Subject: Crop-spraying drone for our rental fleet

Hello,

We rent out farm machinery and want to add a battery-powered spraying quadcopter with a ten-litre tank. Growers hire it by the day, fly it hard and bring it back dirty. We would take 300 a year.

It must lift 10 kg of liquid and stay up for 9 minutes with that load. It must run on two of the packs we already stock: 22.2 V, 16 Ah, 76 x 190 x 70 mm, 1.95 kg each, changed in the field without tools. At the packs' nominal voltage we want total lift of at least 1.5 times the full weight, for gusts.

It should spray at least 2 L/min over a strip about 4 m wide, through standard sprayer tips with a 15 mm flange, and not drip when shut off. On the ground the tips must stay 150 mm up, clear of stubble. Filling is from a bucket, so the opening needs 70 mm clear.

Without liquid but with its packs it may weigh 20 kg. For the van it has to go into a space 800 x 800 mm and 600 mm high, without tools and without loose parts to lose.

Customers land badly. It should survive three times its full weight coming down on one side. Whatever does get bent should be replaceable in our workshop with hand tools.

It will see pesticide, liquid fertiliser, dust, rain and a garden hose, from 0 to 40 °C.

Your maker can be any well-equipped builder of this sort of machine, with its own machine shop, printing and sheet work, and outside suppliers for composites, castings, forgings, plastics, rubber, springs, welding, finishing and electronics.

Regards,
Fleet purchasing

The designer's answer:

**What has to be lifted**

The mass comes first, because everything else hangs on it. I budget 15 kg dry, but adding up the pieces gives nearer 17 kg, so I size with 17 + 10 = 27 kg, or 265 N. Each rotor then carries 66 N in hover.

The two packs in series hold 44.4 V x 16 Ah = 710 Wh. Nine minutes at an estimated 3,400 W in hover takes 510 Wh, or 72% of that, which is as deep as I want to drain them. Hover power falls as the rotors grow. With 24-inch rotors the same weight would need about 3,400 x 762/610 = 4,250 W, and the 510 Wh would last 7.2 minutes. So I take 30-inch rotors, 762 mm. With the motors 700 mm from the centre, neighbours stand 990 mm apart and the discs clear each other by 228 mm.

I estimate 147 N per rotor at 4,300 rpm on charged packs, for 4.9 N m. At 44.4 V the speed drops to 4,000 rpm and the thrust to 147 x (4,000/4,300)² = 127 N. Four give 508 N, 1.9 times the weight. In hover the torque is 4.9 x 66/147 = 2.2 N m, against a continuous rating of 2.6 N m. The motor's peak is 55 A x 0.09 N m/A = 5 N m, which leaves almost nothing over 4.9. That stays open: the drives need a cap at 4,000 rpm, where the torque is 4.9 x 127/147 = 4.2 N m and the lift still 1.9 times the weight.

The motor drives the rotor directly, with no gears to wear. I buy the wound stator, the magnets and a potted 80 A drive, and make the metal round them. That way one base clamps the arm's tube, houses the drive and, through its cover, carries the nozzle rod. Two 6001 bearings hold a 12 mm stainless shaft, and a circlip under the lower one takes the lift.

**Getting it into the van**

Open, it spans 2,162 mm across a diagonal. Arms that pull off would leave loose parts. Arms that fold down fail on height: the motor sits 442 mm from the pin and the arm's axis is 440 mm above the ground, so the motor would end up at floor level with its nozzle rod still to place. So the arms fold sideways about vertical pins, by 130 degrees. That brings each motor to 393 mm from the centre, and with the blades laid back the plan is about 700 mm square. Neighbouring arms have to be folded by turns, since a folded motor lies where the next open arm would be.

At full thrust the joint sees 147 N x 0.451 m = 66 N m. A hinge with a latch would rattle loose as it wore. Here a fluted sleeve on an M42 x 3 thread runs up a 6-degree taper and draws the halves together. It has 3 mm of travel left for wear. Five turns free it, a stop screw keeps it on its thread, and a spring leaf on its flats stops it working loose.

The arm tubes are 35 x 1 mm aluminium. The worst place is the face of the body's clamp, 539 mm from the rotor: 79 N m on a section modulus of 883 mm³ is 90 MPa, against a yield of about 240. Fatigue there, at the tubes' holes and in the joint has still to be worked out and tested. Carbon tube of the same size would save some 0.2 kg in all, but it can hide a crack after a knock, while aluminium shows a dent. For a rental fleet that decides it.

The leads cross the fold in a nylon conduit inside the arm, and a loose coil beyond it pays out the length that folding takes. The spray hose hangs under the arm with slack at the joint. Two arms fold away from their tees and get deeper loops.

**Body, tank and packs**

Two 3 mm phenolic laminate plates, 44 mm apart, hold four milled clamps for the arms, with eight posts between. The distribution board hangs below the lower plate and the controller sits between the two. The formed ASA lid carries no leads, so it lifts off freely once the screws round the arms and their sleeves are out.

Packs under the lid would mean undoing screws at every change. I put them on top of the tank, below the body, where two straps hold them, and they lift over a low lip and slide out to the rear. The tank then hangs between the legs, with its liquid centred about 30 mm ahead of the middle, so emptying it moves the balance by only 10 x 30/27 = 11 mm.

The tank is rotationally moulded in HDPE. Three hundred a year does not justify a blow mould, and this process also forms blind pockets for brass inserts, so no fixing pierces the wall. Its sizes scatter as it shrinks. The pockets for the pump, the sensors and the outlet's guard are therefore drilled out in a jig afterwards, and the battery plate has slots. The filler neck and the outlet spigot are turned and welded on. The narrowest place in the filler is 79 mm.

A bought diaphragm pump, rated 5 L/min and cutting off at 3.5 bar, feeds a flow meter, three tees and four nozzles. Each 110-015 tip gives 0.59 L/min at 3 bar, so 2.36 L/min together. A spray boom would be one more thing to fold and break, so each nozzle hangs on a rod under its motor. The nozzle bodies have anti-drip diaphragms.

**Bad landings**

Three times 265 N on one skid is about 400 N on each of two legs. The legs are 20 x 1.5 mm tube, splayed 22 degrees. If I ignore the bracing from the tank, the moment at the leg socket's mouth is 400 N x 0.138 m = 55 N m, and with a 1 mm wall 55,000/270 mm³ would give 204 MPa. That is below yield, but only while the two share evenly. With a full tank the balance lies 11 mm ahead, so the front leg takes (60 + 11)/120 = 59%, or 470 N, and would reach 240 MPa, which is yield. The tank's bracing would have to make up the difference, and I won't count on that. The 1.5 mm wall gives 65,000/375 = 173 MPa for 0.12 kg more. Still thicker legs would only pass the blow on to the plate, and a bent leg is the cheaper repair. Moulded clamps join legs to skids, and foam sleeves take the first knock.

**Making and putting together**

At 1,200 a year, the joint halves, motor bases, bells and leg sockets are machined from 6061. Castings would still need their threads, tapers and bores cut. The joint's outer half starts from an extruded bar with a rib for its lug. Blades are moulded in glass-filled nylon, 1,200 of each hand, drafted from the parting line and ribbed from below so that the thick root cools evenly. The lid and lower shell are vacuum formed to a 1.5 mm wall, with 2 and 1 degrees of draft.

The order is frame and electronics, lower shell with leg sockets, arms, top plate and lid, legs and skids, the fitted-out tank, hoses and nozzles, packs, and blades last. A motor comes off by its clamp screws, a locating screw, a plug inside the tube and a hose coupler. A leg comes off by a cross bolt, its tank bracket and the skid clamp; a front leg is also drawn out of its hose clips.

**Against the brief**

- 10 kg: met, by the lift below. Ten litres: not shown; the tank holds about 10.9 L by estimate, so its volume has to be taken from the model and checked on a moulding.
- 9 minutes: unproven, as 72% discharge is already my limit, on an estimated power without the pump's 60 W. Hover power has to be measured, and weight saved if it is higher; then to be confirmed in flight, above all near 0 °C.
- Lift 1.5 times weight: met, 1.9, to be confirmed on a thrust stand.
- Their packs, changed without tools: open. They fit, and straps and plugs undo by hand, but you have yet to agree that each pair is wired to the aircraft's plugs, and its protection boards must be checked.
- 2 L/min: to be tested with the pump; the tips need 3 x (0.5/0.59)² = 2.2 bar for it. Standard tips: met, the cap seats a 15 mm flange. No drip: to be tested with a full tank, once the maker has given the diaphragm's closing pressure.
- 4 m strip: to be tested.
- Tips 150 mm up: met, 188 mm.
- 70 mm filler: met, 79 mm.
- 20 kg dry: met at about 17 kg, over my own budget of 15.
- 800 x 800 x 600 mm, without tools or loose parts: met, about 700 x 700 x 538.
- Three times its weight on one side: to be tested. Even without the tank's bracing the front leg stays below yield by calculation, at 173 MPa, but the skid, the moulded clamps and the laminate plate are unproven. Their stresses must be worked out before the test, and weak ones thickened.
- Hand-tool repair: met, though a bent arm tube or nozzle rod is changed together with the hinge half or socket that it is bonded to.
- Spray, dust, hosing and 0 to 40 °C: to be tested. The drive is potted, but the motor is open for cooling and relies on drain ports and on varnish, which the stator's order must still call for.

These weak spots stay open. Peak torque has no reserve until the speed is capped. A quadcopter that loses a motor comes down, so the flight controller has to hold it below 5 m and 6 m/s, and inside a mapped field that is clear of people. Those limits have yet to be set. From 5 m it falls in √(2 x 5/9.81) = 1.0 s and travels 6 m. It can dart aside before it drops, so people stay five times as far, 30 m, from the field's edge. There is no main fuse, because a blown one would drop the aircraft, so the main plug is the hard disconnect. A short would drop it too, and could set the packs alight if their protection boards did not cut it off. Whether the boards in your stocked packs do that, and still carry the motors' 4 x 55 = 220 A, must be checked before the first flight. If they don't, the packs need other boards. The outlet elbow hangs about 73 mm above the ground and would meet stubble first. Torn off, it would spill the pesticide, so an aluminium strap, 60 mm wide and 2 mm thick, runs under it from one side of the tank's underside to the other, 66 mm up. Its four screws come out when the strainer is cleaned. The suction hose is bare where it leaves the strap, and the hose to the left nozzles crosses bare under the tank, about 83 mm up, so stubble that the tips clear would catch both. They need a guard or a higher route, which the model lacks, and then this has to be tried in stubble. Nothing but the eye checks that a sleeve is tight. Each joint needs a switch that stops the motors from starting until its sleeve is tight, also when the taper has worn. That need is missed. A worn sleeve runs up to 3 mm further before it grips, so the switch has to feel the grip and not the place, and how it does that has to be worked out.

The model that follows still lacks those switches and the two hoses' guard or higher route. You get no machine until they are in, and until legs, flight limits, guard and switches have all been tried.

design.py (build123d, millimetres) builds the pieces and their assembly, and ends with product, the parts list, where each made piece names the folder of its shop programs. Its other words: bodies: what moves as one, the first standing still; joins: how the copies of a body hold; joints: a tree, each at 0 in the pose drawn; stops: copies that meet at the end of a range; cables: drawn only; order: each copy with the way it comes from, and how far; show: about six seconds of the product at work; bends: pressed aside as the other moves; carries: the load of its use; yearly: how many are made in a year; spec: the ratings, loads, sizes and flows of such a product; drives: what moves each axis; tools: tool points with their payload; balances: it walks, flies, swims or balances. Part 1 of 4:

FILE: design.py
"""Ten-litre crop-spraying quadcopter: X frame, four folding arms, 30-inch rotors, a nozzle under each motor.

x runs across the skids, y toward the nose, z up. An arm's own frame has X outward along its tube.
"""
import functools
import math

from build123d import *


# ---- Layout
ARM_Z = 440  # arm axes above the floor; heights in the body and on the arms count from here
MOTOR_R = 700  # centre to rotor axis
ROTOR_D = 762
ARM_ANGLES = (45, 135, 225, 315)  # front right, front left, rear left, rear right
ROTOR_ANGLES = (120, 150, 143, 96)
ROTOR_SENSES = (1, -1, 1, -1)  # 1: anticlockwise from above
TUBE_D, TUBE_WALL = 35, 1
BOND = 0.1  # play of a bonded or sliding seat, on the diameter
LEAD_IN = 0.5
PITCH = {3: 0.5, 4: 0.7, 5: 0.8, 6: 1.0}
CLEAR = {3: 3.4, 4: 4.5, 5: 5.5, 6: 6.6}
PEG_HOLE = 4.2  # takes the tip of a locating screw
KEY_HOLE = 6  # lets a hexagon key through
DRILL_POINT = 118

# ---- Canopy and lower shell
SHELL_WALL, SHELL_DRAFT, LOWER_DRAFT, SHELL_ROUND = 1.5, 2, 1, 8
CANOPY_X, CANOPY_Y, CANOPY_R = 140, 175, 163  # centre to side, end and corner faces at the seam
RIM_Z, EAVE_Z, CHINE_Z, KEEL_Z, SEAM = 11, 46, -30, -44.5, 0.5
SEAL_H, SEAL_T = 12, 1  # a rubber lip stands up behind the seam and presses on the canopy
HIP_SLOPE, HIP_THICKER = 16, 1.15  # of the facets above the eaves, where the sheet stretches least
SPINE_HALF, SPINE_LEAN = 62, 15  # half width of the spine at SPINE_Z
SPINE_Z = 88
SPINE_LINE = [(-200, 75), (-65, 98), (5, 98), (200, 51)]  # (y, z)
KEEL_INSET = 5
ARM_SLOT = 37  # both shells part round the arms
COLLAR_W, COLLAR_H, COLLAR_T, COLLAR_ROUND, COLLAR_BORE = 68, 63, 3, 9, TUBE_D - 1
COLLAR_SEATED, LIMITER_D, LIMITER_HOLE = 2.5, 4.5, 4.8  # sleeves through rubber and shell let the screws come tight on the seats
COLLAR_SCREWS = [(y, z) for y in (-28.5, 28.5) for z in (-18, 18)]
ANTENNA_Y, ANTENNA_Z, ANTENNA_L = 8, -3, 90
PORT_X, PORT_Z, PORT_W, PORT_H = 12, 4, 15, 9
STATUS_LAMP = (26, 22, 9)
GUARD, GUARD_T, SHEET_SCATTER = 160, 1.5, 0.1  # the formed sheet that the guard lies on may come out so much thicker
GUARD_BOLTS = [(x, y) for x in (-71, 71) for y in (-30, 30)]
GROMMET_X, GROMMET_D = 101, 30
GROMMET = (GROMMET_D, 24, 37, 2.2, SHELL_WALL)  # hole, bore, outside, lip, panel
GROMMET_SKIN = 0.8  # it is pierced for each lead, as (x outward, y, diameter)
LEFT_LEADS, RIGHT_LEADS = [(-1, -4.4, 8), (-1, 4.4, 8), (7.5, -3, 3), (7.5, 3, 4)], [(-4, 0, 4), (2, 7, 3), (2, -7, 2.5)]
LEG_HOLE_GAP = 0.7  # round each leg socket; the body drains there

# ---- Frame inside the canopy
PLATE_T, PLATE_GAP = 3, 44
PLATE_R = 158
BOTTOM_PLATE_X, TOP_PLATE_X, PLATE_Y = 137, 127, 158
TOP_OPENING = (140, 170, 40)  # width, length, corner radius
SEAT_R, SEAT_W, SEAT_FLANGE_W, SEAT_FLANGE_R = 113, 40, 64, 155
SEAT_SCREWS = [(r, y) for r in (124, 147) for y in (-15.5, 15.5)]
SEAT_PEG_R = 135.5
SEAT_LUG_H, SEAT_CLAMP_Y, SEAT_CLAMP_R = 16, 26, (121, 143)
SLIT = 1.5
POST_D = 7
POSTS = [(x, y) for x in (-119, 119) for y in (-26, 26)] + [(x, y) for x in (-28, 28) for y in (-149, 149)]
BOARD_W, BOARD_T, BOARD_ROUND, BOARD_DROP = 110, 2, 6, 12
BOARD_BOLTS = [(x, y) for x in (-22, 22) for y in (-47, 47)]
MOTOR_SOCKETS = [(42, 27), (-42, 27), (-42, -27), (42, -27)]
SMALL_SOCKETS = [(42, 0), (-42, 0)]  # pump, power module
BATTERY_PADS = [(-14, -13), (-14, 13)]  # minus, plus
TERMINAL_HOLE, TERMINAL_W, TERMINAL_T, TERMINAL_REACH, TERMINAL_D, TERMINAL_BORE, TERMINAL_BARREL = 6.4, 12, 2, 24, 7.5, 5.5, 11  # ring terminal 16 mm2, M6
TERMINAL_CLEAR, TERMINAL_SWING = 16, 15  # no plus copper under the minus terminal's bare barrel, also if it turns with its nut
TERMINAL_WASHER = (10, 6.4, 0.7, 0.9)  # conical, pressed flat by the nut: it keeps the terminal on its pad as the laminate creeps
XT60, XT60_PITCH, XT30, XT30_PITCH = (8.2, 15.6, 16), 7.2, (5.2, 10.2, 10), 5
MAIN_LEAD_D, TIE, TIE_X, TIE_Y = 8, (3.6, 1.2), -72, 9  # the tie takes the pull of the main plug off the terminals
TIE_HOLES = [(TIE_X, -TIE_Y), (TIE_X, TIE_Y)]
SOCKET_WINDOW = (18, 78, 4)
TRAY_W, TRAY_L, TRAY_T, TRAY_LIFT = 56, 200, 2, 6
CONTROLLER, POWER_MODULE, RECEIVER = (48, 72, 18), (42, 40, 14), (32, 42, 12)
MODULE_Y, GNSS_Y = 76, 118
PAD, PAD_ROUND = (44, 68, 3), 4

# ---- Folding joint; x counts from the face where its halves meet
JOINT_R = 249
HINGE_X, HINGE_Y, LUG_R = 9, 33, 9
FOLD = 130
SOCKET_D, SOCKET_X, SOCKET_FLOOR = 44, -79, -14
SOCKET_FLAT, CATCH_PAD, CATCH_PAD_W = 21.5, 24.3, 12
JOINT_SCREWS = (-54, -23)
BLOCK_D, BLOCK_X, BAND_X, BAND_FLAT = 50, -12, 15, 23.5
FORK_GAP, LUG_T, LUG_BLANK_T, SPOT_FACE_D, FORK_RELIEF = 34, 31.6, 32.6, 20, 0.5
FRICTION_D, FRICTION_T = 16, 1.5  # rubber washers, squeezed between lug and fork, keep a folded arm where it is put
SPLIT_Y, SWING_RELIEF = -8, 1.5  # the tongue lies on a flat of the moving half
BARREL_D, TAPER, TONGUE_X = 46, 6, 37  # the sleeve's self-locking taper seats on the tongue alone, 3 short of the knuckle, and so takes up wear
CABLE_BORE, MOUTH = 32, 1.5  # the bores' mouths are chamfered where the conduit bends
KNUCKLE_D, KNUCKLE_X = 48, 20
GUIDE_D, GUIDE_PLAY, GUIDE_X = 43, 0.08, 44  # the sleeve slides on a plain land of the moving half
LOCK_D, LOCK_PITCH, LOCK_TURNS = 42, 3, 5  # M42 x 3
LOCK_RELIEF_D, LOCK_FROM, SLEEVE_THREAD_X = 38, 66, 53
TAIL_X, TUBE_STOP, TUBE_PEG_X = 79, 40, 55
SLEEVE_D, SLEEVE_X, SLEEVE_FLATS, FLATS_X = 52, 23, 49.6, 67
FLUTE_X, FLUTE_L, FLUTE_D, FLUTE_DEPTH = 35, 30, 25, 1.2
CONDUIT_D, CONDUIT_END, BUNG_T = 13, 360, 4  # the arm's leads cross the fold in a conduit, which a bung holds in the inner tube
ARM_PLUG_R, ARM_PLUG_L = 592, 24  # in the outer tube, behind the motor
CATCH_T, CATCH_HEAD, CATCH_HEAD_X, CATCH_W, CATCH_TIP_W, CATCH_TIP_X = 0.8, (40, 52), -59, 36, 12, 32
PIN_D, PIN_L, PIN_THREAD_L, PIN_NECK = 6, 50, 9.5, (3.86, 2.4)  # ISO 7379 shoulder screw
PIN_WASHER = (15, 5.3, 2)  # DIN 7349: it bridges the screw's neck
BUSH_D, BUSH_L, BUSH_PROUD = 8, 10, 0.8  # what stands proud centres the friction washer
INNER_TUBE_L, OUTER_TUBE_L = 120, 355
CLIP_R, CLIP_W, CLIP_WALL, CLIP_DROP = 455, 6, 2, 31

# ---- Motor; x counts from the rotor's axis
BASE_D, BASE_BOTTOM, BASE_TOP, BASE_WALL, BASE_DECK = 86, -12, 14, 2, 3
NECK_D, NECK_END, NECK_ROOT, NECK_FLOOR, NECK_BORE = 41, -92, -53, -56, 20
NECK_SEAT_D = TUBE_D + BOND  # the tube slides home through the unslit waist, and the jaws take up the play
NECK_LUG_Y, NECK_LUG_H = 28.5, 15
WAIST_D, WAIST_L = 39, 14  # between the clamping band and the housing
LINER_BORE, LINER_L, LINER_FLANGE = 18, 12, (26, 1)  # keeps the arm's leads off the edges of the neck's bore, and passes their plug
NECK_SCREWS = [(x, y) for x in (-85, -73) for y in (-24.5, 24.5)]
NECK_PEG_X, NECK_FLAT = -74, 20.2
SLIT_SAW_D, SLIT_SAW_Y, SLIT_END = 40, 34, -76
COVER_D, COVER_T, COVER_FLOOR, COVER_SCREW_R, COVER_THREAD_L, COVER_BOSS_D, COVER_BOSS_T = 82, 7, 2, 37, 9.5, 34, 4
COVER_FLANGE_T, COVER_TAIL_W, WEEP_X, WEEP_D = 2, 29, 35, 2  # the flange lies under the base's wall; the floor has a weep hole
COVER_GASKET_W, COVER_GASKET_T, COVER_GASKET_SEATED = 3, 1, 0.8
COVER_PILOT_D, COVER_PILOT_H = 6, 1  # a pilot round each screw centres the cover, and bottoms when the gasket is squeezed
LAMP_X, LENS_D, LENS_FLANGE_D, LENS_WALL, LENS_TIP, LAMP_BOARD_D, LAMP_BOARD_T = -38, 20, 24, 1.5, -29, 22, 1
DRIVE, DRIVE_X, LAMP_PAD_Y = (54, 40, 5), 3, 6
PHASE_R, PHASE_ANGLES, PHASE_HOLE, PHASE_SPOT_D, PHASE_PANEL = 33, (-21, 0, 21), 6, 11, 1.5
PHASE_GROMMET = (PHASE_HOLE, 4, 9, 1.5, PHASE_PANEL)
HUB_PILOT_D, HUB_FOOT_D, HUB_SCREW_R, HUB_THREAD_L = 32, 56, 20.5, 10.5  # the foot is bedded in flange sealant
HUB_VENT_R, HUB_VENT_W, HUB_VENT_ARC, HUB_PORT = 21.3, 6.4, 44, (16, 4)
STATOR_D, STATOR_BORE, STATOR_Z, STATOR_H, SLOTS = 76, 52, 20, 18, 36
AIR_GAP, POLES = 0.5, 42
SHAFT_D, SHAFT_BORE, SHAFT_HEAD_D, SHAFT_HEAD_T, SHAFT_END = 12, 7, 16, 2, 8.5
SHAFT_BORE_L = 35  # blind, so that no water runs down it
BEARING_D, BEARING_W, BEARING_SPLIT, BEARING_Z = 28, 8, 17.1, (12, 30)  # 6001
SPACER_D, WAVE_WASHER = 15, (27.6, 23, 0.3, 1.4)  # a spacer lies between the inner rings, and a wave washer lifts the upper outer ring with 40 N
GROOVE_D, GROOVE_W, CIRCLIP_T = 11.5, 1.1, 1  # DIN 471
BELL_D, BELL_TOP, BELL_T, BELL_LIP, BELL_BOSS_D, BELL_BOSS_Z = 85, 46.5, 4, 1.5, 44, 39.5
RING_BORE, RING_Z, RING_PLAY = 82, 17, 0.06  # the ring is bonded to the bell
BELL_VENTS, VENT_R, VENT_W, VENT_ARC = 6, 32.5, 11, 28
PRESS, JOURNAL_D = 0.03, SHAFT_D + 0.006  # the shaft is ground: tight in the bell, k5 in the bearings

# ---- Rotor
HOLDER_L, HOLDER_W, HOLDER_HUB_D, HOLDER_T, HOLDER_PILOT_L = 96, 27, 44, 8.5, 7
HOLDER_SCREWS = [(x, y) for x in (-11.5, 11.5) for y in (-11.5, 11.5)]
PIVOT_X, WASHER_D, WASHER_T, STRAP_T, STRAP_WAIST = 33, 25, 1, 4, 14
PIVOT_D, PIVOT_PLAY, PIVOT_HOLE, PIVOT_SEAT, PIVOT_EDGE, PIVOT_THREAD_L = 10, 0.04, 10.2, 2, 0.3, 12  # a blade turns on a post of the holder, whose top seats in the strap
DISC_SPRING, DISC_SEATED, SHIM = (20, 10.2, 0.5, 1.15), 0.85, (22, 10.2, 0.5)  # DIN 2093 C: it keeps 210 N on the blade's washers
ROOT_R, ROOT_T, ROOT_L, BLADE_DRAFT = 14, 8, 18, 1
CORE_W, CORE_PITCH, CORE_END, CORE_FAN, BLADE_WALL = 2.2, 4.75, 62, 1.6, 4  # five grooves from below leave the thick shank a wall and ribs
BLADE_PITCH, BLADE_EDGE = 279, 0.8  # 30 x 11 inches: 147 N at 4,300 rpm and 4.9 N m
# Sections of a blade: distance from the pivot, leading and trailing edge, thickness, arch of the under face, height of the chord on the axis
BLADE_ROWS = [(ROOT_L, ROOT_R, -ROOT_R, ROOT_T, 0, -ROOT_T / 2), (32, 16, -18, 7.4, 0.1, -3.6), (52, 20, -32, 6.2, 0.6, -2.4), (80, 23, -44, 4.8, 1.8, -0.8), (120, 23, -45, 4.3, 2, 1.2),
              (170, 21, -41, 3.8, 1.8, 4), (220, 18, -35, 3.2, 1.5, 7), (270, 14, -28, 2.6, 1.2, 10), (315, 10, -20, 2.1, 0.8, 12.8), (338, 4, -15, 1.8, 0.4, 14.3),
              (ROTOR_D / 2 - PIVOT_X, -3, -11, 1.5, 0.2, 15)]
BLADE_SHANK = {ROOT_L: ROOT_T, 32: 5.4, 52: 2}  # the edges' thickness where the root's full section flows into the aerofoil
AEROFOIL = [(0, 0), (0.04, 0.45), (0.14, 0.84), (0.32, 1), (0.55, 0.85), (0.8, 0.45), (1, 0)]  # shares of chord and thickness
BLADE_TWIST = {ROOT_L: 0, 32: 5, 52: 13, 80: 16, 120: 15}  # outboard of these the angle follows the pitch

# ---- Nozzle rod
ROD_D, ROD_WALL, ROD_TOP, ROD_L, ROD_HOSE_Z, ROD_SLOT = 14, 1.5, -30, 156, -84, (13, 7)
ROD_SOCKET_D, ROD_SOCKET_END, ROD_FLANGE_T, ROD_SCREW_Y, ROD_PEG_Z = 20, -70, 3, 13.3, -52
VALVE_Z, NOZZLE_END, NOZZLE_THREAD, NOZZLE_THREAD_L = -206, -235, 17.46, 10  # 11/16-16 sprayer cap thread
TIP_FLANGE_D, TIP_FLANGE_T, TIP_D, TIP_END = 15, 2, 12, -252  # ISO 8169 tip
TIP_SEAL_T, TIP_SEAL_SEATED = 1.8, 1.5
NOZZLE_CAP_D, NOZZLE_CAP_TOP, NOZZLE_CAP_END, WING_SPAN = 24, -223, -246, 30

# ---- Landing gear; lengths on a leg count up from the skid's axis
LEG_D, LEG_WALL, LEG_L, LEG_Y, SPLAY = 20, 1.5, 398, 60, 22
TRACK, SKID_L, SKID_WALL, SKID_EDGE = 266, 532, 1, 0.3
FOAM_D, FOAM_WALL, FOAM_L, FOAM_Y = 48, 14.5, 185, 85
LEG_FLANGE, LEG_SOCKET_D, LEG_SOCKET_L, LEG_SOCKET_STEP, LEG_SOCKET_FLOOR, LEG_BOLT_S = (56, 24, 8), 27, 54, 28, 12, 39
LEG_SCREWS = [(x, y) for x in (-22, 22) for y in (-7, 7)]
TEE_D, TEE_L, TEE_H, TEE_GAP, TEE_WEB, TEE_BOSS_D, TEE_BOSS_H, TEE_PIP_S = 26, 46, 42, 0.2, 3, 7, 7.5, 26
TEE_SCREW_X, TEE_SCREW_S = 17, (17.5, 31)
TEE_COLLAR_D, TEE_COLLAR_H = 32, 3
BRACKET_S, BRACKET_L, BRACKET_D, BRACKET_FOOT, BRACKET_HEEL = 257, 30, 25.5, 14.5, 5
BRACKET_EAR_Y, BRACKET_EAR_T, BRACKET_SLIT_X = 22.5, 5, -6
TANK_BOLTS = [(17.5, s) for s in (-10, 10)]  # beside the leg and along it
TANK_BOLT_HOLE = 5.8  # ISO 273 coarse: it takes up the scatter of the tank's moulded pockets
LEG_CLIP_S, LEG_CLIP_DROP, LEG_CLIP_TURN = 292, 18, 35
MAIN_TEE_S, METER_TURN = 180, 13  # the tee lies along the front right leg between two clips

# ---- Tank; heights count from the floor of the battery bay
TANK_Z, TANK_WALL, TANK_ROUND = 286, 3, 10
BELT_Z, DECK_Z, BELLY_Z = -57, 15, -118  # of the corner balls' centres, like all corners below
BELT_Y, DECK_Y, BELLY_Y, BELLY_X = (-91, 70), (-57, 70), (-122, 166), 46
STERN_BELT, STERN_TOP, CHIN = (69, -152, -77), (64, -147, 0), (46, 234, -45)
NOSE_ROOT, NOSE_SIDE, NOSE_TIP, NOSE_SLOPE = (84, 152), (52, 232), (20, 256), 15
BAY_W, BAY_FRONT, BAY_ROUND = 180, 121, 6
# Panels are sunk above the belt, between the legs and on the stern's quarters; they leave a pillar under each leg. Corners of the right-hand ones:
FLANK_PANEL = [(x, s * y, z) for x, y, z in ((165, 14, -32), (142, 16, 45), (200, 16, 0)) for s in (-1, 1)]
QUARTER_PANEL = [(143, -107, -36), (102, -152, -52), (141, -105, 44), (100, -150, 28), (190, -190, 0)]
PANEL_ROUND, PANEL_EDGE = 16, 6
SUMP, SUMP_Y, OUTLET_Y, SUMP_Z, SUMP_D = (48, 106), 62, 93, -160, 52
OUTLET_D, OUTLET_PITCH, OUTLET_END, OUTLET_HOLE, OUTLET_BORE, OUTLET_FLANGE_D = 34, 2, -177, 28, 24, 42  # thread
FILLER_HOLE, FILLER_D, FILLER_PITCH, FILLER_H, FILLER_FLANGE_D, FILLER_BORE, FILLER_WALL = 84, 92, 3, 34, 102, 83, 3
GASKET_T, SPONGE_T, GASKET_SEATED = 2.5, 3, 2  # solid and sponge rubber free, and either under a tightened cap
CAP_H, CAP_RIBS, CAP_RELIEF = 25, 12, (0.6, 5)  # the relief behind a cap's thread, wider and long, keeps its gasket
OUTLET_CAP_D, OUTLET_CAP_H, OUTLET_CAP_FLOOR, OUTLET_FLUTES = 42, 22, 6.5, 8
OUTLET_GUARD_W, OUTLET_GUARD_T, OUTLET_GUARD_BEND, OUTLET_GUARD_FLOOR = 60, 2, 3, (42, -218)  # half width and height of the floor's upper face, 5 below the elbow
OUTLET_GUARD_SCREW_X, OUTLET_GUARD_SCREW_Y = 25, 20  # down the bilge from its middle, and to either side of the outlet
PORT_THREAD, PORT_PITCH = 13.16, 1.337  # G1/4
STRAINER_D, STRAINER_H, STRAINER_T, STRAINER_SEAT_D = 20, 32, 0.5, 27  # its flange lies sunk, so that the gasket seals on the cap
INSERT_L, INSERT_ROOM = {4: 8, 5: 12}, 1.5  # length by thread, and room under it: inserts are melted into blind moulded pockets, so no fixing pierces the wall
INSERT_PILOT = (3.5, 10.5)  # the pockets for pump, sensors and outlet guard are moulded this narrow and deep, and drilled out in a jig once the tank has shrunk
PLATE_PAD_D, PLATE_PAD_H = 20, 2  # pads lift the battery plate over its straps
BATTERY_PLATE, BATTERY_SCREWS = (168, 218, 1.5), [(x, y) for x in (-68, 68) for y in (-102, 102)]
BATTERY_SLOT = (8.8, 4.8)  # round the plate's screws; the slots point at its centre, and so take up the tank's shrinkage
PLATE_SCREW_L, PLATE_SCREW_FLANGE = 8, (9.4, 0.8)  # ISO 7380-2 M4, whose flange bridges the slot
LIP_W, LIP_H, LIP_RELIEF, LIP_BEND = 100, 9, 3, 1.5  # bent up at both ends of the packs
PACK, STRAP_Y, WEBBING, BUCKLE_Z = (76, 190, 70), 52, (25, 1.2), 52
TANK_PLUG_D, TANK_PLUG_L = 10, 40  # in each lead to the tank
PLUG_W, PLUG_H, PLUG_L, PLUG_PITCH, SERIES_W, SERIES_L = 28, 14, 48, 14, 18, 36
PUMP_Y, PUMP_SCREWS = -12, [(x, y) for x in (-31, 31) for y in (-46, 4)]
PUMP_AXIS_Z, PUMP_PORT_Y, PUMP_PORT_Z, PUMP_PORT_X = 27, 40, 41, 42
RADAR, RADAR_Y, RADAR_SCREW_X = (110, 70, 18), -95, 30
LEVEL_SENSOR, LEVEL_DOWN, LEVEL_SCREW_X = (60, 46, 26), 27, 22

# ---- Hoses
SUCTION_D, HOSE_D, FEED_D, HOSE_WALL = 10, 8, 6, 1
PUSH_IN, METER_GAP, HOSE_LEAD = 12, 2, 5  # how deep a hose enters its fitting; meter to tee; straight before a bend
HOSE_SAG = [(130, 92), (86, 62), (128, 108), (74, 62)]  # under each arm, at its joint and further out; the first and third arm fold away from their tees and need the slack
FITTING_L, BRANCH_L, METER_L, COUPLER_L, ELBOW_H, ELBOW_L = 21, 23, 24, 17, 19, 27  # from a fitting's centre to its mouth


def tan(degrees):
    return math.tan(math.radians(degrees))


def sin(degrees):
    return math.sin(math.radians(degrees))


def cos(degrees):
    return math.cos(math.radians(degrees))


# ---- Sizes that follow from those above
SEAT_L = CANOPY_R - SHELL_WALL - (RIM_Z + PLATE_GAP / 2) * tan(LOWER_DRAFT) - SEAT_R
TONGUE_ROOT_D, TONGUE_TIP_D = (BARREL_D - 2 * (x - SLEEVE_X) * tan(TAPER) for x in (KNUCKLE_X, TONGUE_X))
HEEL_X = KNUCKLE_X - HINGE_X
HEEL_Y = (HINGE_X + FORK_RELIEF + HEEL_X * cos(FOLD)) / sin(FOLD)  # the heel meets the fork's floor at full fold
INNER_TUBE_R = JOINT_R + SOCKET_FLOOR - INNER_TUBE_L
OUTER_TUBE_R = JOINT_R + TUBE_STOP
COVER_Z, COVER_RIM = BASE_BOTTOM - COVER_T, BASE_BOTTOM - COVER_GASKET_SEATED
ROD_FLANGE_Z = COVER_Z - COVER_BOSS_T
HUB_TOP = STATOR_Z + STATOR_H
HOLDER_TOP = BELL_TOP + HOLDER_T
BLADE_Z = HOLDER_TOP + WASHER_T + ROOT_T / 2
SHIM_Z = BLADE_Z + ROOT_T / 2 + WASHER_T
STRAP_Z = SHIM_Z + SHIM[2] + DISC_SEATED
PIVOT_TOP = STRAP_Z + PIVOT_SEAT - BELL_TOP
STOP_REACH = math.hypot(PIVOT_X - HOLDER_SCREWS[-1][0], HOLDER_SCREWS[-1][1])
BLADE_FOLD = round(180 - math.degrees(math.asin(HOLDER_SCREWS[-1][1] / STOP_REACH) + math.asin((ROOT_R + 3.5) / STOP_REACH)))
ROOT_PARTING = (BLADE_EDGE - ROOT_T) / 2
GUARD_Z = KEEL_Z - SHEET_SCATTER - GUARD_T
BOARD_Z = -PLATE_GAP / 2 - PLATE_T - BOARD_DROP - BOARD_T
TRAY_Z = -PLATE_GAP / 2 + TRAY_LIFT
LEG_RISE = ARM_Z - PLATE_GAP / 2 - PLATE_T - FOAM_D / 2
LEG_TOP_S = LEG_RISE / cos(SPLAY)
LEG_TOP_X = TRACK - LEG_RISE * tan(SPLAY)
LEG_FOOT_S = LEG_TOP_S - LEG_SOCKET_FLOOR - LEG_L
MIN_Z, MAX_Z = (Align.CENTER, Align.CENTER, Align.MIN), (Align.CENTER, Align.CENTER, Align.MAX)


# ---- Shared features
def chamfered(corners):
    """The points of an outline; a corner with a third number is cut off by that much."""
    points = []
    for before, here, after in zip(corners[-1:] + corners[:-1], corners, corners[1:] + corners[:1]):
        if len(here) == 2:
            points.append(here)
            continue
        for other in (before, after):
            run = math.dist(here[:2], other[:2])
            points.append(tuple(here[i] + (other[i] - here[i]) * here[2] / run for i in (0, 1)))
    return points


def half_section(corners, axis="Z"):
    """The sketch that is revolved about that axis, from (radius, length) corners."""
    with BuildSketch(Plane.XZ if axis == "Z" else Plane.YX) as section:
        Polygon(*chamfered(corners), align=None)
    return section.sketch


def ring(outside, bore, z0, z1):
    return [(bore / 2, z0), (outside / 2, z0), (outside / 2, z1), (bore / 2, z1)]


def tapped_hole(d, depth):
    """A blind thread, and its core hole two pitches deeper."""
    Hole(d / 2, depth)
    Hole((d - PITCH[d]) / 2, depth + 2 * PITCH[d])


def lead_in(d):
    """The chamfer at the mouth of a bore."""
    Cone(d / 2 - LEAD_IN, d / 2 + LEAD_IN, 2 * LEAD_IN, align=MAX_Z, mode=Mode.SUBTRACT)


def facing(origin, normal):
    return Location(Plane(origin, z_dir=normal))


def polar(radius, angles):
    return [(radius * cos(a), radius * sin(a)) for a in angles]


def octagon(x, y, r):
    """Corners of a plan whose side, end and corner faces lie x, y and r from the centre."""
    diagonal = r * math.sqrt(2)
    half = [(x, diagonal - x), (diagonal - y, y), (y - diagonal, y), (-x, diagonal - x)]
    return half + [(-u, -v) for u, v in half]


def rounded_hull(corners, radius):
    with BuildPart(mode=Mode.PRIVATE) as hull:
        ConvexPolyhedron(corners, align=None)
        offset(amount=radius)
    return hull.part


def on_arms(points):
    return [(r * cos(a) - y * sin(a), r * sin(a) + y * cos(a)) for a in ARM_ANGLES for r, y in points]


# ---- Canopy and lower shell
def canopy_plan(inset):
    return octagon(CANOPY_X - inset, CANOPY_Y - inset, CANOPY_R - inset)


def wall_face(reach, angle):
    """The lower shell's outer face that looks toward that angle, at the arms' height: X level, Y up the wall, Z outward."""
    return Rot(0, 0, angle) * Location(Plane((reach - RIM_Z * tan(LOWER_DRAFT), 0, 0), x_dir=(0, 1, 0), z_dir=(cos(LOWER_DRAFT), 0, -sin(LOWER_DRAFT))))


ARM_FACES = [Rot(0, 0, a) * Location(Plane.YZ.offset(SEAT_R + SEAT_L + SHELL_WALL)) for a in ARM_ANGLES]
ANTENNA_FACES = [wall_face(CANOPY_X, a) * Pos(cos(a) * ANTENNA_Y, ANTENNA_Z) for a in (180, 0)]
PORT_FACE = wall_face(CANOPY_Y, 270) * Pos(PORT_X, PORT_Z)
LEG_AXIS = Rot(0, -SPLAY, 0)
LEG_ROOTS = [Rot(0, 0, a) * Pos(LEG_TOP_X, y, -PLATE_GAP / 2 - PLATE_T) for a in (0, 180) for y in (-LEG_Y, LEG_Y)]
LEG_HOLE = (LEG_SOCKET_D + 1 + 2 * LEG_HOLE_GAP, LEG_FLANGE[1] + 2 * LEG_HOLE_GAP, 3 * LEG_HOLE_GAP)


@functools.cache
def canopy_form(inset):
    """The canopy as a solid, inset from its outside, running on below the rim."""
    foot, reach = RIM_Z - 30, 200
    with BuildPart() as roof:
        for z in (EAVE_Z - 10, EAVE_Z + 25):
            with BuildSketch(Plane.XY.offset(z - inset * HIP_THICKER / cos(HIP_SLOPE))):
                Polygon(*canopy_plan((z - EAVE_Z) / tan(HIP_SLOPE)), align=None)
        loft(ruled=True)
        with Locations((0, 0, EAVE_Z - 10 - inset * HIP_THICKER / cos(HIP_SLOPE))):
            Box(3 * reach, 3 * reach, reach, align=MAX_Z)
        with BuildSketch(Plane.XZ):  # spine
            flank = [(SPINE_HALF - inset / cos(SPINE_LEAN) - (z - SPINE_Z) * tan(SPINE_LEAN), z) for z in (20, 110)]
            Polygon(*flank, *[(-x, z) for x, z in flank[::-1]], align=None)
        extrude(amount=reach, both=True)
    with BuildPart() as form:
        for z in (foot, 120):
            with BuildSketch(Plane.XY.offset(z)):
                Polygon(*canopy_plan((z - RIM_Z) * tan(SHELL_DRAFT) + inset), align=None)
        loft(ruled=True)
        with BuildSketch(Plane.YZ):
            Polygon((-reach, 2 * foot), (reach, 2 * foot), *[(y, z - inset) for y, z in SPINE_LINE[::-1]], align=None)
        extrude(amount=reach, both=True, mode=Mode.INTERSECT)
        add(roof.part, mode=Mode.INTERSECT)
        fillet([e for e in form.edges() if e.center().Z > foot + 1 and not e.is_interior], SHELL_ROUND - inset)
    return form.part


def make_canopy():
    """A bare lid: no lead runs to it."""
    with BuildPart() as canopy:
        add(canopy_form(0))
        add(canopy_form(SHELL_WALL), mode=Mode.SUBTRACT)
        split(bisect_by=Plane.XY.offset(RIM_Z + SEAM))
        with BuildSketch(*ARM_FACES):
            Circle(ARM_SLOT / 2)
            with Locations(*COLLAR_SCREWS):
                Circle(LIMITER_HOLE / 2)
        extrude(amount=3 * SHELL_WALL, both=True, mode=Mode.SUBTRACT)
    return canopy.part


@functools.cache
def lower_shell_form(inset):
    """The lower shell as a solid, inset from its outside, running on above the rim."""
    levels = [(KEEL_Z + SHELL_ROUND, KEEL_INSET), *[(z, (RIM_Z - z) * tan(LOWER_DRAFT)) for z in (CHINE_Z, RIM_Z + 30)]]
    return rounded_hull([(x, y, z) for z, shrink in levels for x, y in canopy_plan(SHELL_ROUND + shrink)], SHELL_ROUND - inset)


def make_lower_shell():
    with BuildPart() as shell:
        add(lower_shell_form(0))
        add(lower_shell_form(SHELL_WALL), mode=Mode.SUBTRACT)
        split(bisect_by=Plane.XY.offset(RIM_Z), keep=Keep.BOTTOM)
        with BuildSketch(Plane.XY.offset(KEEL_Z)):
            with GridLocations(2 * GROMMET_X, 0, 2, 1):
                Circle(GROMMET_D / 2)
            with Locations(*GUARD_BOLTS):
                Circle(CLEAR[3] / 2)
        with BuildSketch(*ARM_FACES):
            Circle(ARM_SLOT / 2)
            with Locations(*COLLAR_SCREWS):
                Circle(LIMITER_HOLE / 2)
        with BuildSketch(*ANTENNA_FACES):
            Circle(CLEAR[6] / 2)
        with BuildSketch(PORT_FACE):
            RectangleRounded(PORT_W, PORT_H, 2.5)
        extrude(amount=3 * SHELL_WALL, both=True, mode=Mode.SUBTRACT)
        with BuildSketch(*[root * LEG_AXIS for root in LEG_ROOTS]):
            RectangleRounded(*LEG_HOLE)
        extrude(amount=-LEG_SOCKET_L, mode=Mode.SUBTRACT)
    return shell.part


def make_seam_seal(angle):
    """Strip on the lower shell's wall that looks toward that angle, from one arm seat to the next."""
    with BuildPart() as seals:
        add(lower_shell_form(SHELL_WALL))
        add(lower_shell_form(SHELL_WALL + SEAL_T), mode=Mode.SUBTRACT)
        with BuildSketch(Plane.XY.offset(RIM_Z)):
            Circle(2 * CANOPY_Y)
            for a in ARM_ANGLES[:2]:
                Rectangle(5 * CANOPY_Y, SEAT_FLANGE_W, rotation=a, mode=Mode.SUBTRACT)
        extrude(amount=SEAL_H / 2, both=True, mode=Mode.INTERSECT)
        with Locations(PORT_FACE):  # notched round the status lamp
            Box(STATUS_LAMP[0], PORT_H, STATUS_LAMP[2], mode=Mode.SUBTRACT)
    return seals.solids().sort_by(Axis((0, 0, 0), (cos(angle), sin(angle), 0)))[-1]


def make_guard_plate():
    with BuildPart() as plate:
        with BuildSketch():
            RectangleRounded(GUARD, GUARD, 14)
            with Locations(*GUARD_BOLTS):
                Circle(CLEAR[3] / 2, mode=Mode.SUBTRACT)
        extrude(amount=GUARD_T)
    return plate.part


def make_arm_collar():
    with BuildPart() as collar:
        with BuildSketch():
            RectangleRounded(COLLAR_W, COLLAR_H, COLLAR_ROUND)
            Circle(COLLAR_BORE / 2, mode=Mode.SUBTRACT)
            with Locations(*COLLAR_SCREWS):
                Circle(LIMITER_D / 2, mode=Mode.SUBTRACT)
        extrude(amount=COLLAR_T)
    return collar.part


# ---- Frame
LEG_SCREW_SPOTS = [(side * (LEG_TOP_X + x), side * (leg + y)) for side in (1, -1) for leg in (-LEG_Y, LEG_Y) for x, y in LEG_SCREWS]


def make_bottom_plate():
    with BuildPart() as plate:
        with BuildSketch() as plan:
            Polygon(*octagon(BOTTOM_PLATE_X, PLATE_Y, PLATE_R), align=None)
            fillet(plan.vertices(), 10)
            with GridLocations(2 * MOTOR_SOCKETS[0][0], 0, 2, 1):
                RectangleRounded(*SOCKET_WINDOW, mode=Mode.SUBTRACT)
            with GridLocations(2 * GROMMET_X, 0, 2, 1):
                Circle(GROMMET_D / 2 + 1, mode=Mode.SUBTRACT)
            with GridLocations(0, 210, 1, 2):  # lightening
                RectangleRounded(56, 56, 14, mode=Mode.SUBTRACT)
            with Locations(*on_arms(SEAT_SCREWS), *LEG_SCREW_SPOTS, *TIE_HOLES):
                Circle(CLEAR[4] / 2, mode=Mode.SUBTRACT)
            with Locations(*POSTS, *BOARD_BOLTS, *GUARD_BOLTS):
                Circle(CLEAR[3] / 2, mode=Mode.SUBTRACT)
        extrude(amount=PLATE_T)
    return plate.part


def make_top_plate():
    with BuildPart() as plate:
        with BuildSketch() as plan:
            Polygon(*octagon(TOP_PLATE_X, PLATE_Y, PLATE_R), align=None)
            fillet(plan.vertices(), 10)
            RectangleRounded(*TOP_OPENING, mode=Mode.SUBTRACT)
            with Locations(*on_arms([*SEAT_SCREWS, (SEAT_PEG_R, 0)])):
                Circle(CLEAR[4] / 2, mode=Mode.SUBTRACT)
            with Locations(*on_arms([(r, SEAT_CLAMP_Y) for r in SEAT_CLAMP_R])):  # the key reaches the clamp screws
                Circle(KEY_HOLE / 2, mode=Mode.SUBTRACT)
            with Locations(*POSTS):
                Circle(CLEAR[3] / 2, mode=Mode.SUBTRACT)
        extrude(amount=PLATE_T)
    return plate.part


def make_tray():
    with BuildPart() as tray:
        with BuildSketch():
            RectangleRounded(TRAY_W, TRAY_L, 8)
            with Locations(*BOARD_BOLTS):
                Circle(CLEAR[3] / 2, mode=Mode.SUBTRACT)
        extrude(amount=TRAY_T)
    return tray.part


SEAT_FACE = Location(Plane.YZ.offset(SEAT_L))


def make_arm_seat():
    """Slit clamp for an arm's tube; its flange carries both shells. The origin is on its inner end."""
    with BuildPart() as seat:
        with BuildSketch() as plan:
            Rectangle(SEAT_FLANGE_R - SEAT_R, SEAT_W, align=(Align.MIN, Align.CENTER))
            with Locations((SEAT_FLANGE_R - SEAT_R, 0)):
                Rectangle(SEAT_L + SEAT_R - SEAT_FLANGE_R, SEAT_FLANGE_W, align=(Align.MIN, Align.CENTER))
            fillet([v for v in plan.vertices() if v.X > 0 and abs(v.Y) < SEAT_W / 2 + 1], 5.2)
        extrude(amount=PLATE_GAP / 2, both=True)
        Box(SEAT_FLANGE_R - SEAT_R, SEAT_FLANGE_W / 2, SEAT_LUG_H, align=(Align.MIN, Align.MIN, Align.CENTER))  # clamp lug
        split(bisect_by=Plane(SEAT_FACE), keep=Keep.BOTTOM)
        with Locations(facing((0, 0, 0), (-1, 0, 0))):
            Hole(TUBE_D / 2)
        with Locations(SEAT_FACE):
            lead_in(TUBE_D)
            with Locations(*COLLAR_SCREWS):
                Hole(1.5, 9)
        with Locations(*[facing((r - SEAT_R, y, s * PLATE_GAP / 2), (0, 0, s)) for r, y in SEAT_SCREWS for s in (-1, 1)]):
            tapped_hole(4, 8)
        with Locations((SEAT_PEG_R - SEAT_R, 0, PLATE_GAP / 2)):
            Hole(2, 8)
        with Locations(*[(r - SEAT_R, SEAT_CLAMP_Y, SEAT_LUG_H / 2) for r in SEAT_CLAMP_R]):
            Hole(2, SEAT_LUG_H)
            Hole(CLEAR[4] / 2, SEAT_LUG_H / 2)
        Box(120, SEAT_FLANGE_W, SLIT, align=(Align.CENTER, Align.MIN, Align.CENTER), mode=Mode.SUBTRACT)
    return seat.part


POST_PROFILE = [(0, 0), (POST_D / 2, 0, 0.4), (POST_D / 2, PLATE_GAP, 0.4), (0, PLATE_GAP)]
POST_THREAD_L = 8


def make_post():
    with BuildPart() as post:
        revolve(half_section(POST_PROFILE), Axis.Z)
        with Locations((0, 0, 0), (0, 0, PLATE_GAP)):
            tapped_hole(3, POST_THREAD_L)
    return post.part


def make_distribution_board():
    with BuildPart() as board:
        with BuildSketch():
            RectangleRounded(BOARD_W, BOARD_W, BOARD_ROUND)
            with Locations(*BOARD_BOLTS):
                Circle(1.6, mode=Mode.SUBTRACT)
            with Locations(*BATTERY_PADS):  # plated holes for the terminals' bolts and the sockets
                Circle(TERMINAL_HOLE / 2, mode=Mode.SUBTRACT)
            with Locations(*[(x, y + s * XT60_PITCH / 2) for x, y in MOTOR_SOCKETS for s in (-1, 1)]):
                Circle(2.2, mode=Mode.SUBTRACT)
            with Locations(*[(x, y + s * XT30_PITCH / 2) for x, y in SMALL_SOCKETS for s in (-1, 1)]):
                Circle(0.9, mode=Mode.SUBTRACT)
        extrude(amount=BOARD_T)
    return board.part


# ---- Arm
def tube_section(d, wall, length, edge=0):
    """Half section of a tube whose ends are chamfered by edge, inside and outside."""
    return [(*corner, edge) if edge else corner for corner in ring(d, d - 2 * wall, 0, length)]


def drilled_tube(d, wall, length, holes, edge=0):
    """A tube along Z; each hole is (height, the side it is drilled from, diameter, through both walls or not)."""
    with BuildPart() as tube:
        revolve(half_section(tube_section(d, wall, length, edge)), Axis.Z)
        for z, side, hole, through in holes:
            with Locations(facing(Vector(side) * d / 2 + Vector(0, 0, z), side)):
                Hole(hole / 2, d if through else d / 2)
    return tube.part


UP, SIDE = (-1, 0, 0), (0, 1, 0)  # of a tube that is laid along an arm
INNER_TUBE_HOLES = [(SEAT_PEG_R - INNER_TUBE_R, UP, PEG_HOLE, False), *[(JOINT_R + x - INNER_TUBE_R, SIDE, PEG_HOLE, True) for x in JOINT_SCREWS]]
OUTER_TUBE_HOLES = [(TUBE_PEG_X - TUBE_STOP, UP, 3.1, True), (MOTOR_R + NECK_PEG_X - OUTER_TUBE_R, UP, PEG_HOLE, False)]


def make_inner_tube():
    return drilled_tube(TUBE_D, TUBE_WALL, INNER_TUBE_L, INNER_TUBE_HOLES)


def make_outer_tube():
    return drilled_tube(TUBE_D, TUBE_WALL, OUTER_TUBE_L, OUTER_TUBE_HOLES)


TONGUE_SECTION = [(0, 0), (BLOCK_D / 2, 0), (BLOCK_D / 2, BAND_X), (TONGUE_ROOT_D / 2, BAND_X), (TONGUE_ROOT_D / 2, KNUCKLE_X), (TONGUE_TIP_D / 2, TONGUE_X, LEAD_IN), (0, TONGUE_X)]
MOUTH_Y = 2 * MOUTH  # the fixed half's chamfer is set off toward the pin, clear of the tongue
MOUTH_R = CABLE_BORE / 2 + MOUTH - MOUTH_Y


def make_fixed_hinge():
    """The half on the inner tube: socket, fork, and a tapered tongue by which the sleeve draws the fold shut."""
    fork_y = HINGE_Y + LUG_R
    with BuildPart() as hinge:
        with BuildSketch(Plane.YZ.offset(SOCKET_X)):  # socket, with a flat for its screws and a pad for the catch
            Circle(SOCKET_D / 2)
            shoulder = polar(SOCKET_D / 2, (140, 220))
            Polygon(shoulder[0], (-CATCH_PAD, CATCH_PAD_W / 2), (-CATCH_PAD, -CATCH_PAD_W / 2), shoulder[1], align=None)
            with Locations((SOCKET_FLAT, 0)):
                Rectangle(5, SOCKET_D, align=(Align.MIN, Align.CENTER), mode=Mode.SUBTRACT)
        extrude(amount=BLOCK_X - SOCKET_X)
        with BuildSketch(Plane.YZ.offset(BLOCK_X)):  # block
            Circle(BLOCK_D / 2)
            Rectangle(fork_y, BLOCK_D, align=(Align.MIN, Align.CENTER))
        extrude(amount=-BLOCK_X)
        with BuildPart():  # tongue
            revolve(half_section(TONGUE_SECTION, "X"), Axis.X)
            split(bisect_by=Plane.XZ.offset(-SPLIT_Y))
        with Locations((BLOCK_X, -BAND_FLAT, 0)):  # the catch passes over the band
            Box(BAND_X - BLOCK_X, 5, BLOCK_D, align=(Align.MIN, Align.MAX, Align.CENTER), mode=Mode.SUBTRACT)
        with BuildSketch(Plane.YZ):  # the floor of the fork
            with Locations((fork_y, 0)):
                RectangleRounded(5 * LUG_R, FORK_GAP, 6.5)
        extrude(amount=-FORK_RELIEF, mode=Mode.SUBTRACT)
        with BuildSketch(Plane.XY.offset(FORK_GAP / 2), Plane.XY.offset(-BLOCK_D / 2)):  # fork
            with Locations((HINGE_X, HINGE_Y)):
                Circle(LUG_R)
                Rectangle(HINGE_X, 2 * LUG_R, align=(Align.MAX, Align.CENTER))
                Circle(PIN_D / 2, mode=Mode.SUBTRACT)
        extrude(amount=(BLOCK_D - FORK_GAP) / 2)
        with Locations((HINGE_X, HINGE_Y, BLOCK_D / 2)):
            lead_in(PIN_D)
        with Locations(facing((SOCKET_X, 0, 0), (-1, 0, 0))):
            Hole((TUBE_D + BOND) / 2, SOCKET_FLOOR - SOCKET_X)
            Hole(CABLE_BORE / 2)
            lead_in(TUBE_D + BOND)
        with Locations(facing((0, MOUTH_Y, 0), (1, 0, 0))):
            Cone(MOUTH_R - 2 * MOUTH, MOUTH_R, 2 * MOUTH, align=MAX_Z, mode=Mode.SUBTRACT)
        with Locations(*[facing((x, 0, 0), (0, 1, 0)) for x in JOINT_SCREWS]):
            Hole(2)
    return hinge.part


MOVING_HINGE_PROFILE = [((GUIDE_D - GUIDE_PLAY) / 2, KNUCKLE_X), ((GUIDE_D - GUIDE_PLAY) / 2, GUIDE_X), (LOCK_RELIEF_D / 2, GUIDE_X), (LOCK_RELIEF_D / 2, LOCK_FROM),
                        (LOCK_D / 2, LOCK_FROM), (LOCK_D / 2, TAIL_X, 1.8)]
MOVING_HINGE_BORE = [((TUBE_D + BOND) / 2, TAIL_X, 0.4), ((TUBE_D + BOND) / 2, TUBE_STOP), (CABLE_BORE / 2, TUBE_STOP, LEAD_IN)]
MOVING_HINGE_SECTION = [(CABLE_BORE / 2, 0, MOUTH), (KNUCKLE_D / 2, 0), (KNUCKLE_D / 2, KNUCKLE_X), *MOVING_HINGE_PROFILE, *MOVING_HINGE_BORE]


def make_moving_hinge():
    """The half on the outer tube, cut from an extruded bar with a rib: lug, barrel with a flat, lock thread."""
    with BuildPart() as hinge:
        revolve(half_section(MOVING_HINGE_SECTION, "X"), Axis.X)
        with BuildSketch():  # lug, with the heel that ends the fold
            heel = Vector(HINGE_X + HEEL_X, HINGE_Y + HEEL_Y)
            turn = math.degrees(math.atan2(HEEL_Y, HEEL_X) + math.acos(LUG_R / math.hypot(HEEL_X, HEEL_Y)))
            with Locations((HINGE_X, HINGE_Y)):
                Circle(LUG_R)
            Polygon((0, CABLE_BORE / 2 + MOUTH + 0.05), (KNUCKLE_X, CABLE_BORE / 2 + 1), heel, Vector(HINGE_X, HINGE_Y) + polar(LUG_R, [turn])[0], (0, HINGE_Y), align=None)
        extrude(amount=LUG_BLANK_T / 2, both=True)
        with Locations(*[facing((HINGE_X, HINGE_Y, s * LUG_T / 2), (0, 0, s)) for s in (-1, 1)]):
            Cylinder(SPOT_FACE_D / 2, 2, align=MIN_Z, mode=Mode.SUBTRACT)  # spot faces for the friction washers
            Hole(BUSH_D / 2)
            lead_in(BUSH_D)
        with BuildSketch():  # the flat for the tongue, relieved where it swings
            Polygon((0, SPLIT_Y + SWING_RELIEF), (0, -KNUCKLE_D), (TONGUE_X + 0.5, -KNUCKLE_D), (TONGUE_X + 0.5, SPLIT_Y), (HINGE_X, SPLIT_Y),
                    (HINGE_X, SPLIT_Y + SWING_RELIEF), align=None)
        extrude(amount=KNUCKLE_D, both=True, mode=Mode.SUBTRACT)
        with Locations((TUBE_PEG_X, 0, 0)):  # two short set screws peg the bonded tube, and leave its bore free
            Hole(1.5)
    return hinge.part


SLEEVE_PROFILE = [(CATCH_PAD - 0.3, SLEEVE_X), (SLEEVE_D / 2, SLEEVE_X + 3), (SLEEVE_D / 2, TAIL_X, 1.5)]
SLEEVE_SEAT = [(GUIDE_D / 2, SLEEVE_THREAD_X - 0.5), (GUIDE_D / 2, SLEEVE_X + (BARREL_D - GUIDE_D) / 2 / tan(TAPER)), (BARREL_D / 2, SLEEVE_X, LEAD_IN)]
SLEEVE_BORE = [(LOCK_D / 2, TAIL_X, LEAD_IN), (LOCK_D / 2, SLEEVE_THREAD_X), *SLEEVE_SEAT]
STOP_X = LOCK_FROM - LOCK_TURNS * LOCK_PITCH - 2  # an M4 set screw runs in the thread's relief, and keeps the freed sleeve on its thread


def make_lock_sleeve():
    with BuildPart() as sleeve:
        revolve(half_section(SLEEVE_PROFILE + SLEEVE_BORE, "X"), Axis.X)
        with BuildSketch(Plane.YZ.offset(FLATS_X)):  # six flats for the hand and the catch
            Circle(SLEEVE_D)
            RegularPolygon(SLEEVE_FLATS / 2, 6, major_radius=False, rotation=30, mode=Mode.SUBTRACT)
        extrude(amount=-FLATS_X, mode=Mode.SUBTRACT)
        with BuildSketch(Plane.YZ.offset(FLUTE_X)):  # a flute in each
            with PolarLocations((SLEEVE_FLATS + FLUTE_D) / 2 - FLUTE_DEPTH, 6):
                Circle(FLUTE_D / 2)
        extrude(amount=FLUTE_L, mode=Mode.SUBTRACT)
        with Locations((STOP_X, 0, SLEEVE_D / 2)):
            Hole(2, 6)
    return sleeve.part


FRICTION_WASHER, BUNG = (FRICTION_D, BUSH_D, FRICTION_T), (TUBE_D - 2 * TUBE_WALL + 0.6, CONDUIT_D, BUNG_T)


def make_friction_washer():
    return flat_ring(*FRICTION_WASHER)


def make_conduit_bung():
    return flat_ring(*BUNG)


def make_sleeve_catch():
    """Leaf spring, lifted 0.5 by a flat of the sleeve and 1.7 by a corner: a detent against working loose."""
    with BuildPart() as catch:
        with BuildSketch() as plan:
            edge = [(CATCH_HEAD_X, CATCH_W / 2), (0, CATCH_W / 2), (BAND_X, CATCH_TIP_W / 2), (CATCH_TIP_X, CATCH_TIP_W / 2)]
            Polygon(*[(x, -y) for x, y in edge], *edge[::-1], align=None)
            with Locations((CATCH_HEAD_X, 0)):
                SlotOverall(CATCH_HEAD[1], CATCH_HEAD[0], rotation=90)
            fillet([v for v in plan.vertices() if v.X > CATCH_HEAD_X and abs(v.Y) > CATCH_W / 2 - 0.1 or v.X > 0], 3)
            with Locations(*[(x, 0) for x in JOINT_SCREWS]):
                Circle(CLEAR[4] / 2, mode=Mode.SUBTRACT)
        extrude(amount=CATCH_T)
    return catch.part


CLIP_STRETCH = 0.025

def hose_clip(tube, drop):
    """A soft ring that is stretched over a tube, with an eye for the hose."""
    with BuildPart() as clip:
        with BuildSketch():
            Circle(tube / 2 + CLIP_WALL)
            Rectangle(drop, 2 * CLIP_WALL, align=(Align.MIN, Align.CENTER))
            with Locations((drop, 0)):
                Circle(HOSE_D / 2 + 0.25 + CLIP_WALL)
                Circle(HOSE_D / 2 + 0.25, mode=Mode.SUBTRACT)
            Circle(tube / 2 * (1 - CLIP_STRETCH), mode=Mode.SUBTRACT)
        extrude(amount=CLIP_W / 2, both=True)
    return clip.part


def make_arm_clip():
    return hose_clip(TUBE_D, CLIP_DROP)


def make_leg_clip():
    return hose_clip(LEG_D, LEG_CLIP_DROP)


# ---- Motor
COVER_SCREWS = polar(COVER_SCREW_R, (45, 135, 225, 315))
HUB_SCREWS = polar(HUB_SCREW_R, (45, 135, 225, 315))
PHASE_HOLES = polar(PHASE_R, PHASE_ANGLES)


def drive_room(diameter, tail):
    """Plan of the room under the motor: round, with four screw bosses and a tail over the lamp."""
    with BuildSketch() as room:
        Circle(diameter / 2)
        with Locations((LAMP_X / 2, 0)):
            SlotCenterToCenter(-LAMP_X, tail)
        with Locations(*COVER_SCREWS):
            Circle(4.5, mode=Mode.SUBTRACT)
        fillet([v for v in room.vertices() if abs(v.Y) > tail / 2 + 1 and math.hypot(v.X, v.Y) > diameter / 2 - 0.01], 5.2)
    return room.sketch


def make_motor_base():
    """Round housing for the drive, with a neck whose two jaws clamp the arm's tube."""
    with BuildPart() as base:
        with BuildSketch(Plane.XY.offset(BASE_BOTTOM)) as plan:
            Circle(BASE_D / 2)
            Rectangle(-NECK_ROOT, 2 * NECK_LUG_Y, align=(Align.MAX, Align.CENTER))
            fillet([v for v in plan.vertices() if NECK_ROOT + 1 < v.X < 0], 8.5)
        extrude(amount=BASE_TOP - BASE_BOTTOM)
        with BuildSketch(Plane.YZ.offset(NECK_END)) as neck:
            Circle(NECK_D / 2)
            Rectangle(2 * NECK_LUG_Y, NECK_LUG_H)  # clamp lugs
            fillet([v for v in neck.vertices() if abs(v.X) < NECK_D / 2], 4.2)
            Rectangle(2 * NECK_LUG_Y, 2 * NECK_FLAT, mode=Mode.INTERSECT)
        extrude(amount=NECK_ROOT - WAIST_L - NECK_END)
        with Locations(facing((NECK_ROOT, 0, 0), (-1, 0, 0))):
            Cylinder(WAIST_D / 2, WAIST_L, align=MIN_Z)
        extrude(Pos(0, 0, BASE_BOTTOM) * drive_room(BASE_D - 2 * BASE_WALL, 22), BASE_TOP - BASE_DECK - BASE_BOTTOM, mode=Mode.SUBTRACT)
        with Locations(facing((NECK_END, 0, 0), (-1, 0, 0))):
            Hole(NECK_SEAT_D / 2, NECK_FLOOR - NECK_END)
            Hole(NECK_BORE / 2, LAMP_X - NECK_END)
            lead_in(NECK_SEAT_D)
        with BuildSketch():  # saw cuts that part the jaws
            with Locations(*[(NECK_END, s * SLIT_SAW_Y) for s in (-1, 1)]):
                SlotCenterToCenter(2 * (SLIT_END - NECK_END), SLIT_SAW_D)
        extrude(amount=SLIT / 2, both=True, mode=Mode.SUBTRACT)
        with Locations(*[(x, y, NECK_LUG_H / 2) for x, y in NECK_SCREWS]):
            Hole(1.5, NECK_LUG_H)
            Hole(CLEAR[3] / 2, NECK_LUG_H / 2)
        with Locations((NECK_PEG_X, 0, NECK_FLAT)):
            Hole(2, 6)
        with Locations((0, 0, BASE_TOP)):
            Hole(HUB_PILOT_D / 2, BASE_DECK)
            lead_in(HUB_PILOT_D)
            with Locations(*HUB_SCREWS):
                Hole(CLEAR[4] / 2, BASE_DECK)
            with Locations(*PHASE_HOLES):
                Hole(PHASE_HOLE / 2, BASE_DECK)
                Hole(PHASE_SPOT_D / 2, BASE_DECK - PHASE_PANEL)  # spot faces for the grommets
        with Locations(*[(x, y, BASE_BOTTOM) for x, y in COVER_SCREWS]):
            tapped_hole(3, COVER_THREAD_L)
            Hole(COVER_PILOT_D / 2, COVER_PILOT_H)
    return base.part


def cover_plan(diameter):
    with BuildSketch() as plan:
        Circle(diameter / 2)
        with Locations((LAMP_X / 2, 0)):
            SlotCenterToCenter(-LAMP_X, COVER_TAIL_W)
        fillet([v for v in plan.vertices() if v.X < 0 and abs(v.Y) > 1 and math.hypot(v.X, v.Y) < diameter / 2 + 0.01], 6.5)
    return plan.sketch


def make_base_cover():
    """Closes the base from below and cools the drive; it carries the lamp and the nozzle rod."""
    with BuildPart() as cover:
        extrude(Pos(0, 0, COVER_RIM) * cover_plan(BASE_D), -COVER_FLANGE_T)
        extrude(Pos(0, 0, COVER_RIM) * cover_plan(COVER_D), COVER_Z - COVER_RIM)
        extrude(Pos(0, 0, BASE_BOTTOM) * drive_room(COVER_D - 4, LENS_FLANGE_D + 1), COVER_FLOOR - COVER_T, mode=Mode.SUBTRACT)
        with Locations((0, 0, COVER_Z)):
            Cylinder(COVER_BOSS_D / 2, COVER_BOSS_T, align=MAX_Z)
        with Locations((LAMP_X, 0)):
            Hole((LENS_D + BOND) / 2)
        with Locations((WEEP_X, 0)):
            Hole(WEEP_D / 2)
        with Locations(*[(x, y, COVER_RIM) for x, y in COVER_SCREWS]):
            Cylinder((COVER_PILOT_D - BOND) / 2, COVER_GASKET_SEATED + COVER_PILOT_H, align=MIN_Z)
            Hole(CLEAR[3] / 2)
        with GridLocations(0, 2 * ROD_SCREW_Y, 1, 2):
            Hole(1.5)
    return cover.part


def make_cover_gasket():
    with BuildPart() as gasket:
        with BuildSketch():
            add(cover_plan(BASE_D))
            offset(amount=-COVER_GASKET_W, mode=Mode.SUBTRACT)
        extrude(amount=COVER_GASKET_T)
    return gasket.part


LENS_SEAT = COVER_Z + COVER_FLOOR
LAMP_BOARD_Z = LENS_SEAT + LENS_WALL


def make_lamp_lens():
    with BuildPart() as lens:
        lean = (COVER_Z - LENS_TIP) * tan(3)
        with BuildSketch(Plane.XZ) as section:
            Polygon((0, LENS_TIP), (LENS_D / 2 - lean, LENS_TIP), (LENS_D / 2, COVER_Z), (LENS_D / 2, LENS_SEAT), (LENS_FLANGE_D / 2, LENS_SEAT), (LENS_FLANGE_D / 2, LAMP_BOARD_Z),
                    (LENS_D / 2 - LENS_WALL + 0.2, LAMP_BOARD_Z), (LENS_D / 2 - lean - LENS_WALL, LENS_TIP + LENS_WALL), (0, LENS_TIP + LENS_WALL), align=None)
            for z, radius in ((LENS_TIP, 5), (LENS_TIP + LENS_WALL, 5 - LENS_WALL)):
                fillet([v for v in section.vertices() if v.X > 1 and abs(v.Y - z) < 0.01], radius)
        revolve(axis=Axis.Z)
    return lens.part


def make_lamp_board():
    with BuildPart() as board:
        Cylinder(LAMP_BOARD_D / 2, LAMP_BOARD_T, align=MIN_Z)
    return board.part


LOWER_SEAT_R, UPPER_SEAT_R, BEARING_SHOULDER_D = (BEARING_D - 0.012) / 2, (BEARING_D + 0.01) / 2, BEARING_D - 4  # M7, tight, takes the thrust; H7 slides
WAVE_Z = BEARING_Z[1] - WAVE_WASHER[3]
HUB_PROFILE = [(HUB_PILOT_D / 2 - 0.02, BEARING_Z[0] - 1, 0.4), (HUB_PILOT_D / 2 - 0.02, BASE_TOP), (HUB_FOOT_D / 2, BASE_TOP, 0.3), (HUB_FOOT_D / 2, STATOR_Z, 0.3),
               (STATOR_BORE / 2 - 0.03, STATOR_Z), (STATOR_BORE / 2 - 0.03, HUB_TOP, LEAD_IN)]
HUB_BORE = [(UPPER_SEAT_R, HUB_TOP, 0.4), (UPPER_SEAT_R, WAVE_Z), (BEARING_SHOULDER_D / 2, WAVE_Z), (BEARING_SHOULDER_D / 2, BEARING_Z[0] + BEARING_W),
            (LOWER_SEAT_R, BEARING_Z[0] + BEARING_W), (LOWER_SEAT_R, BEARING_Z[0] - 1, 0.4)]
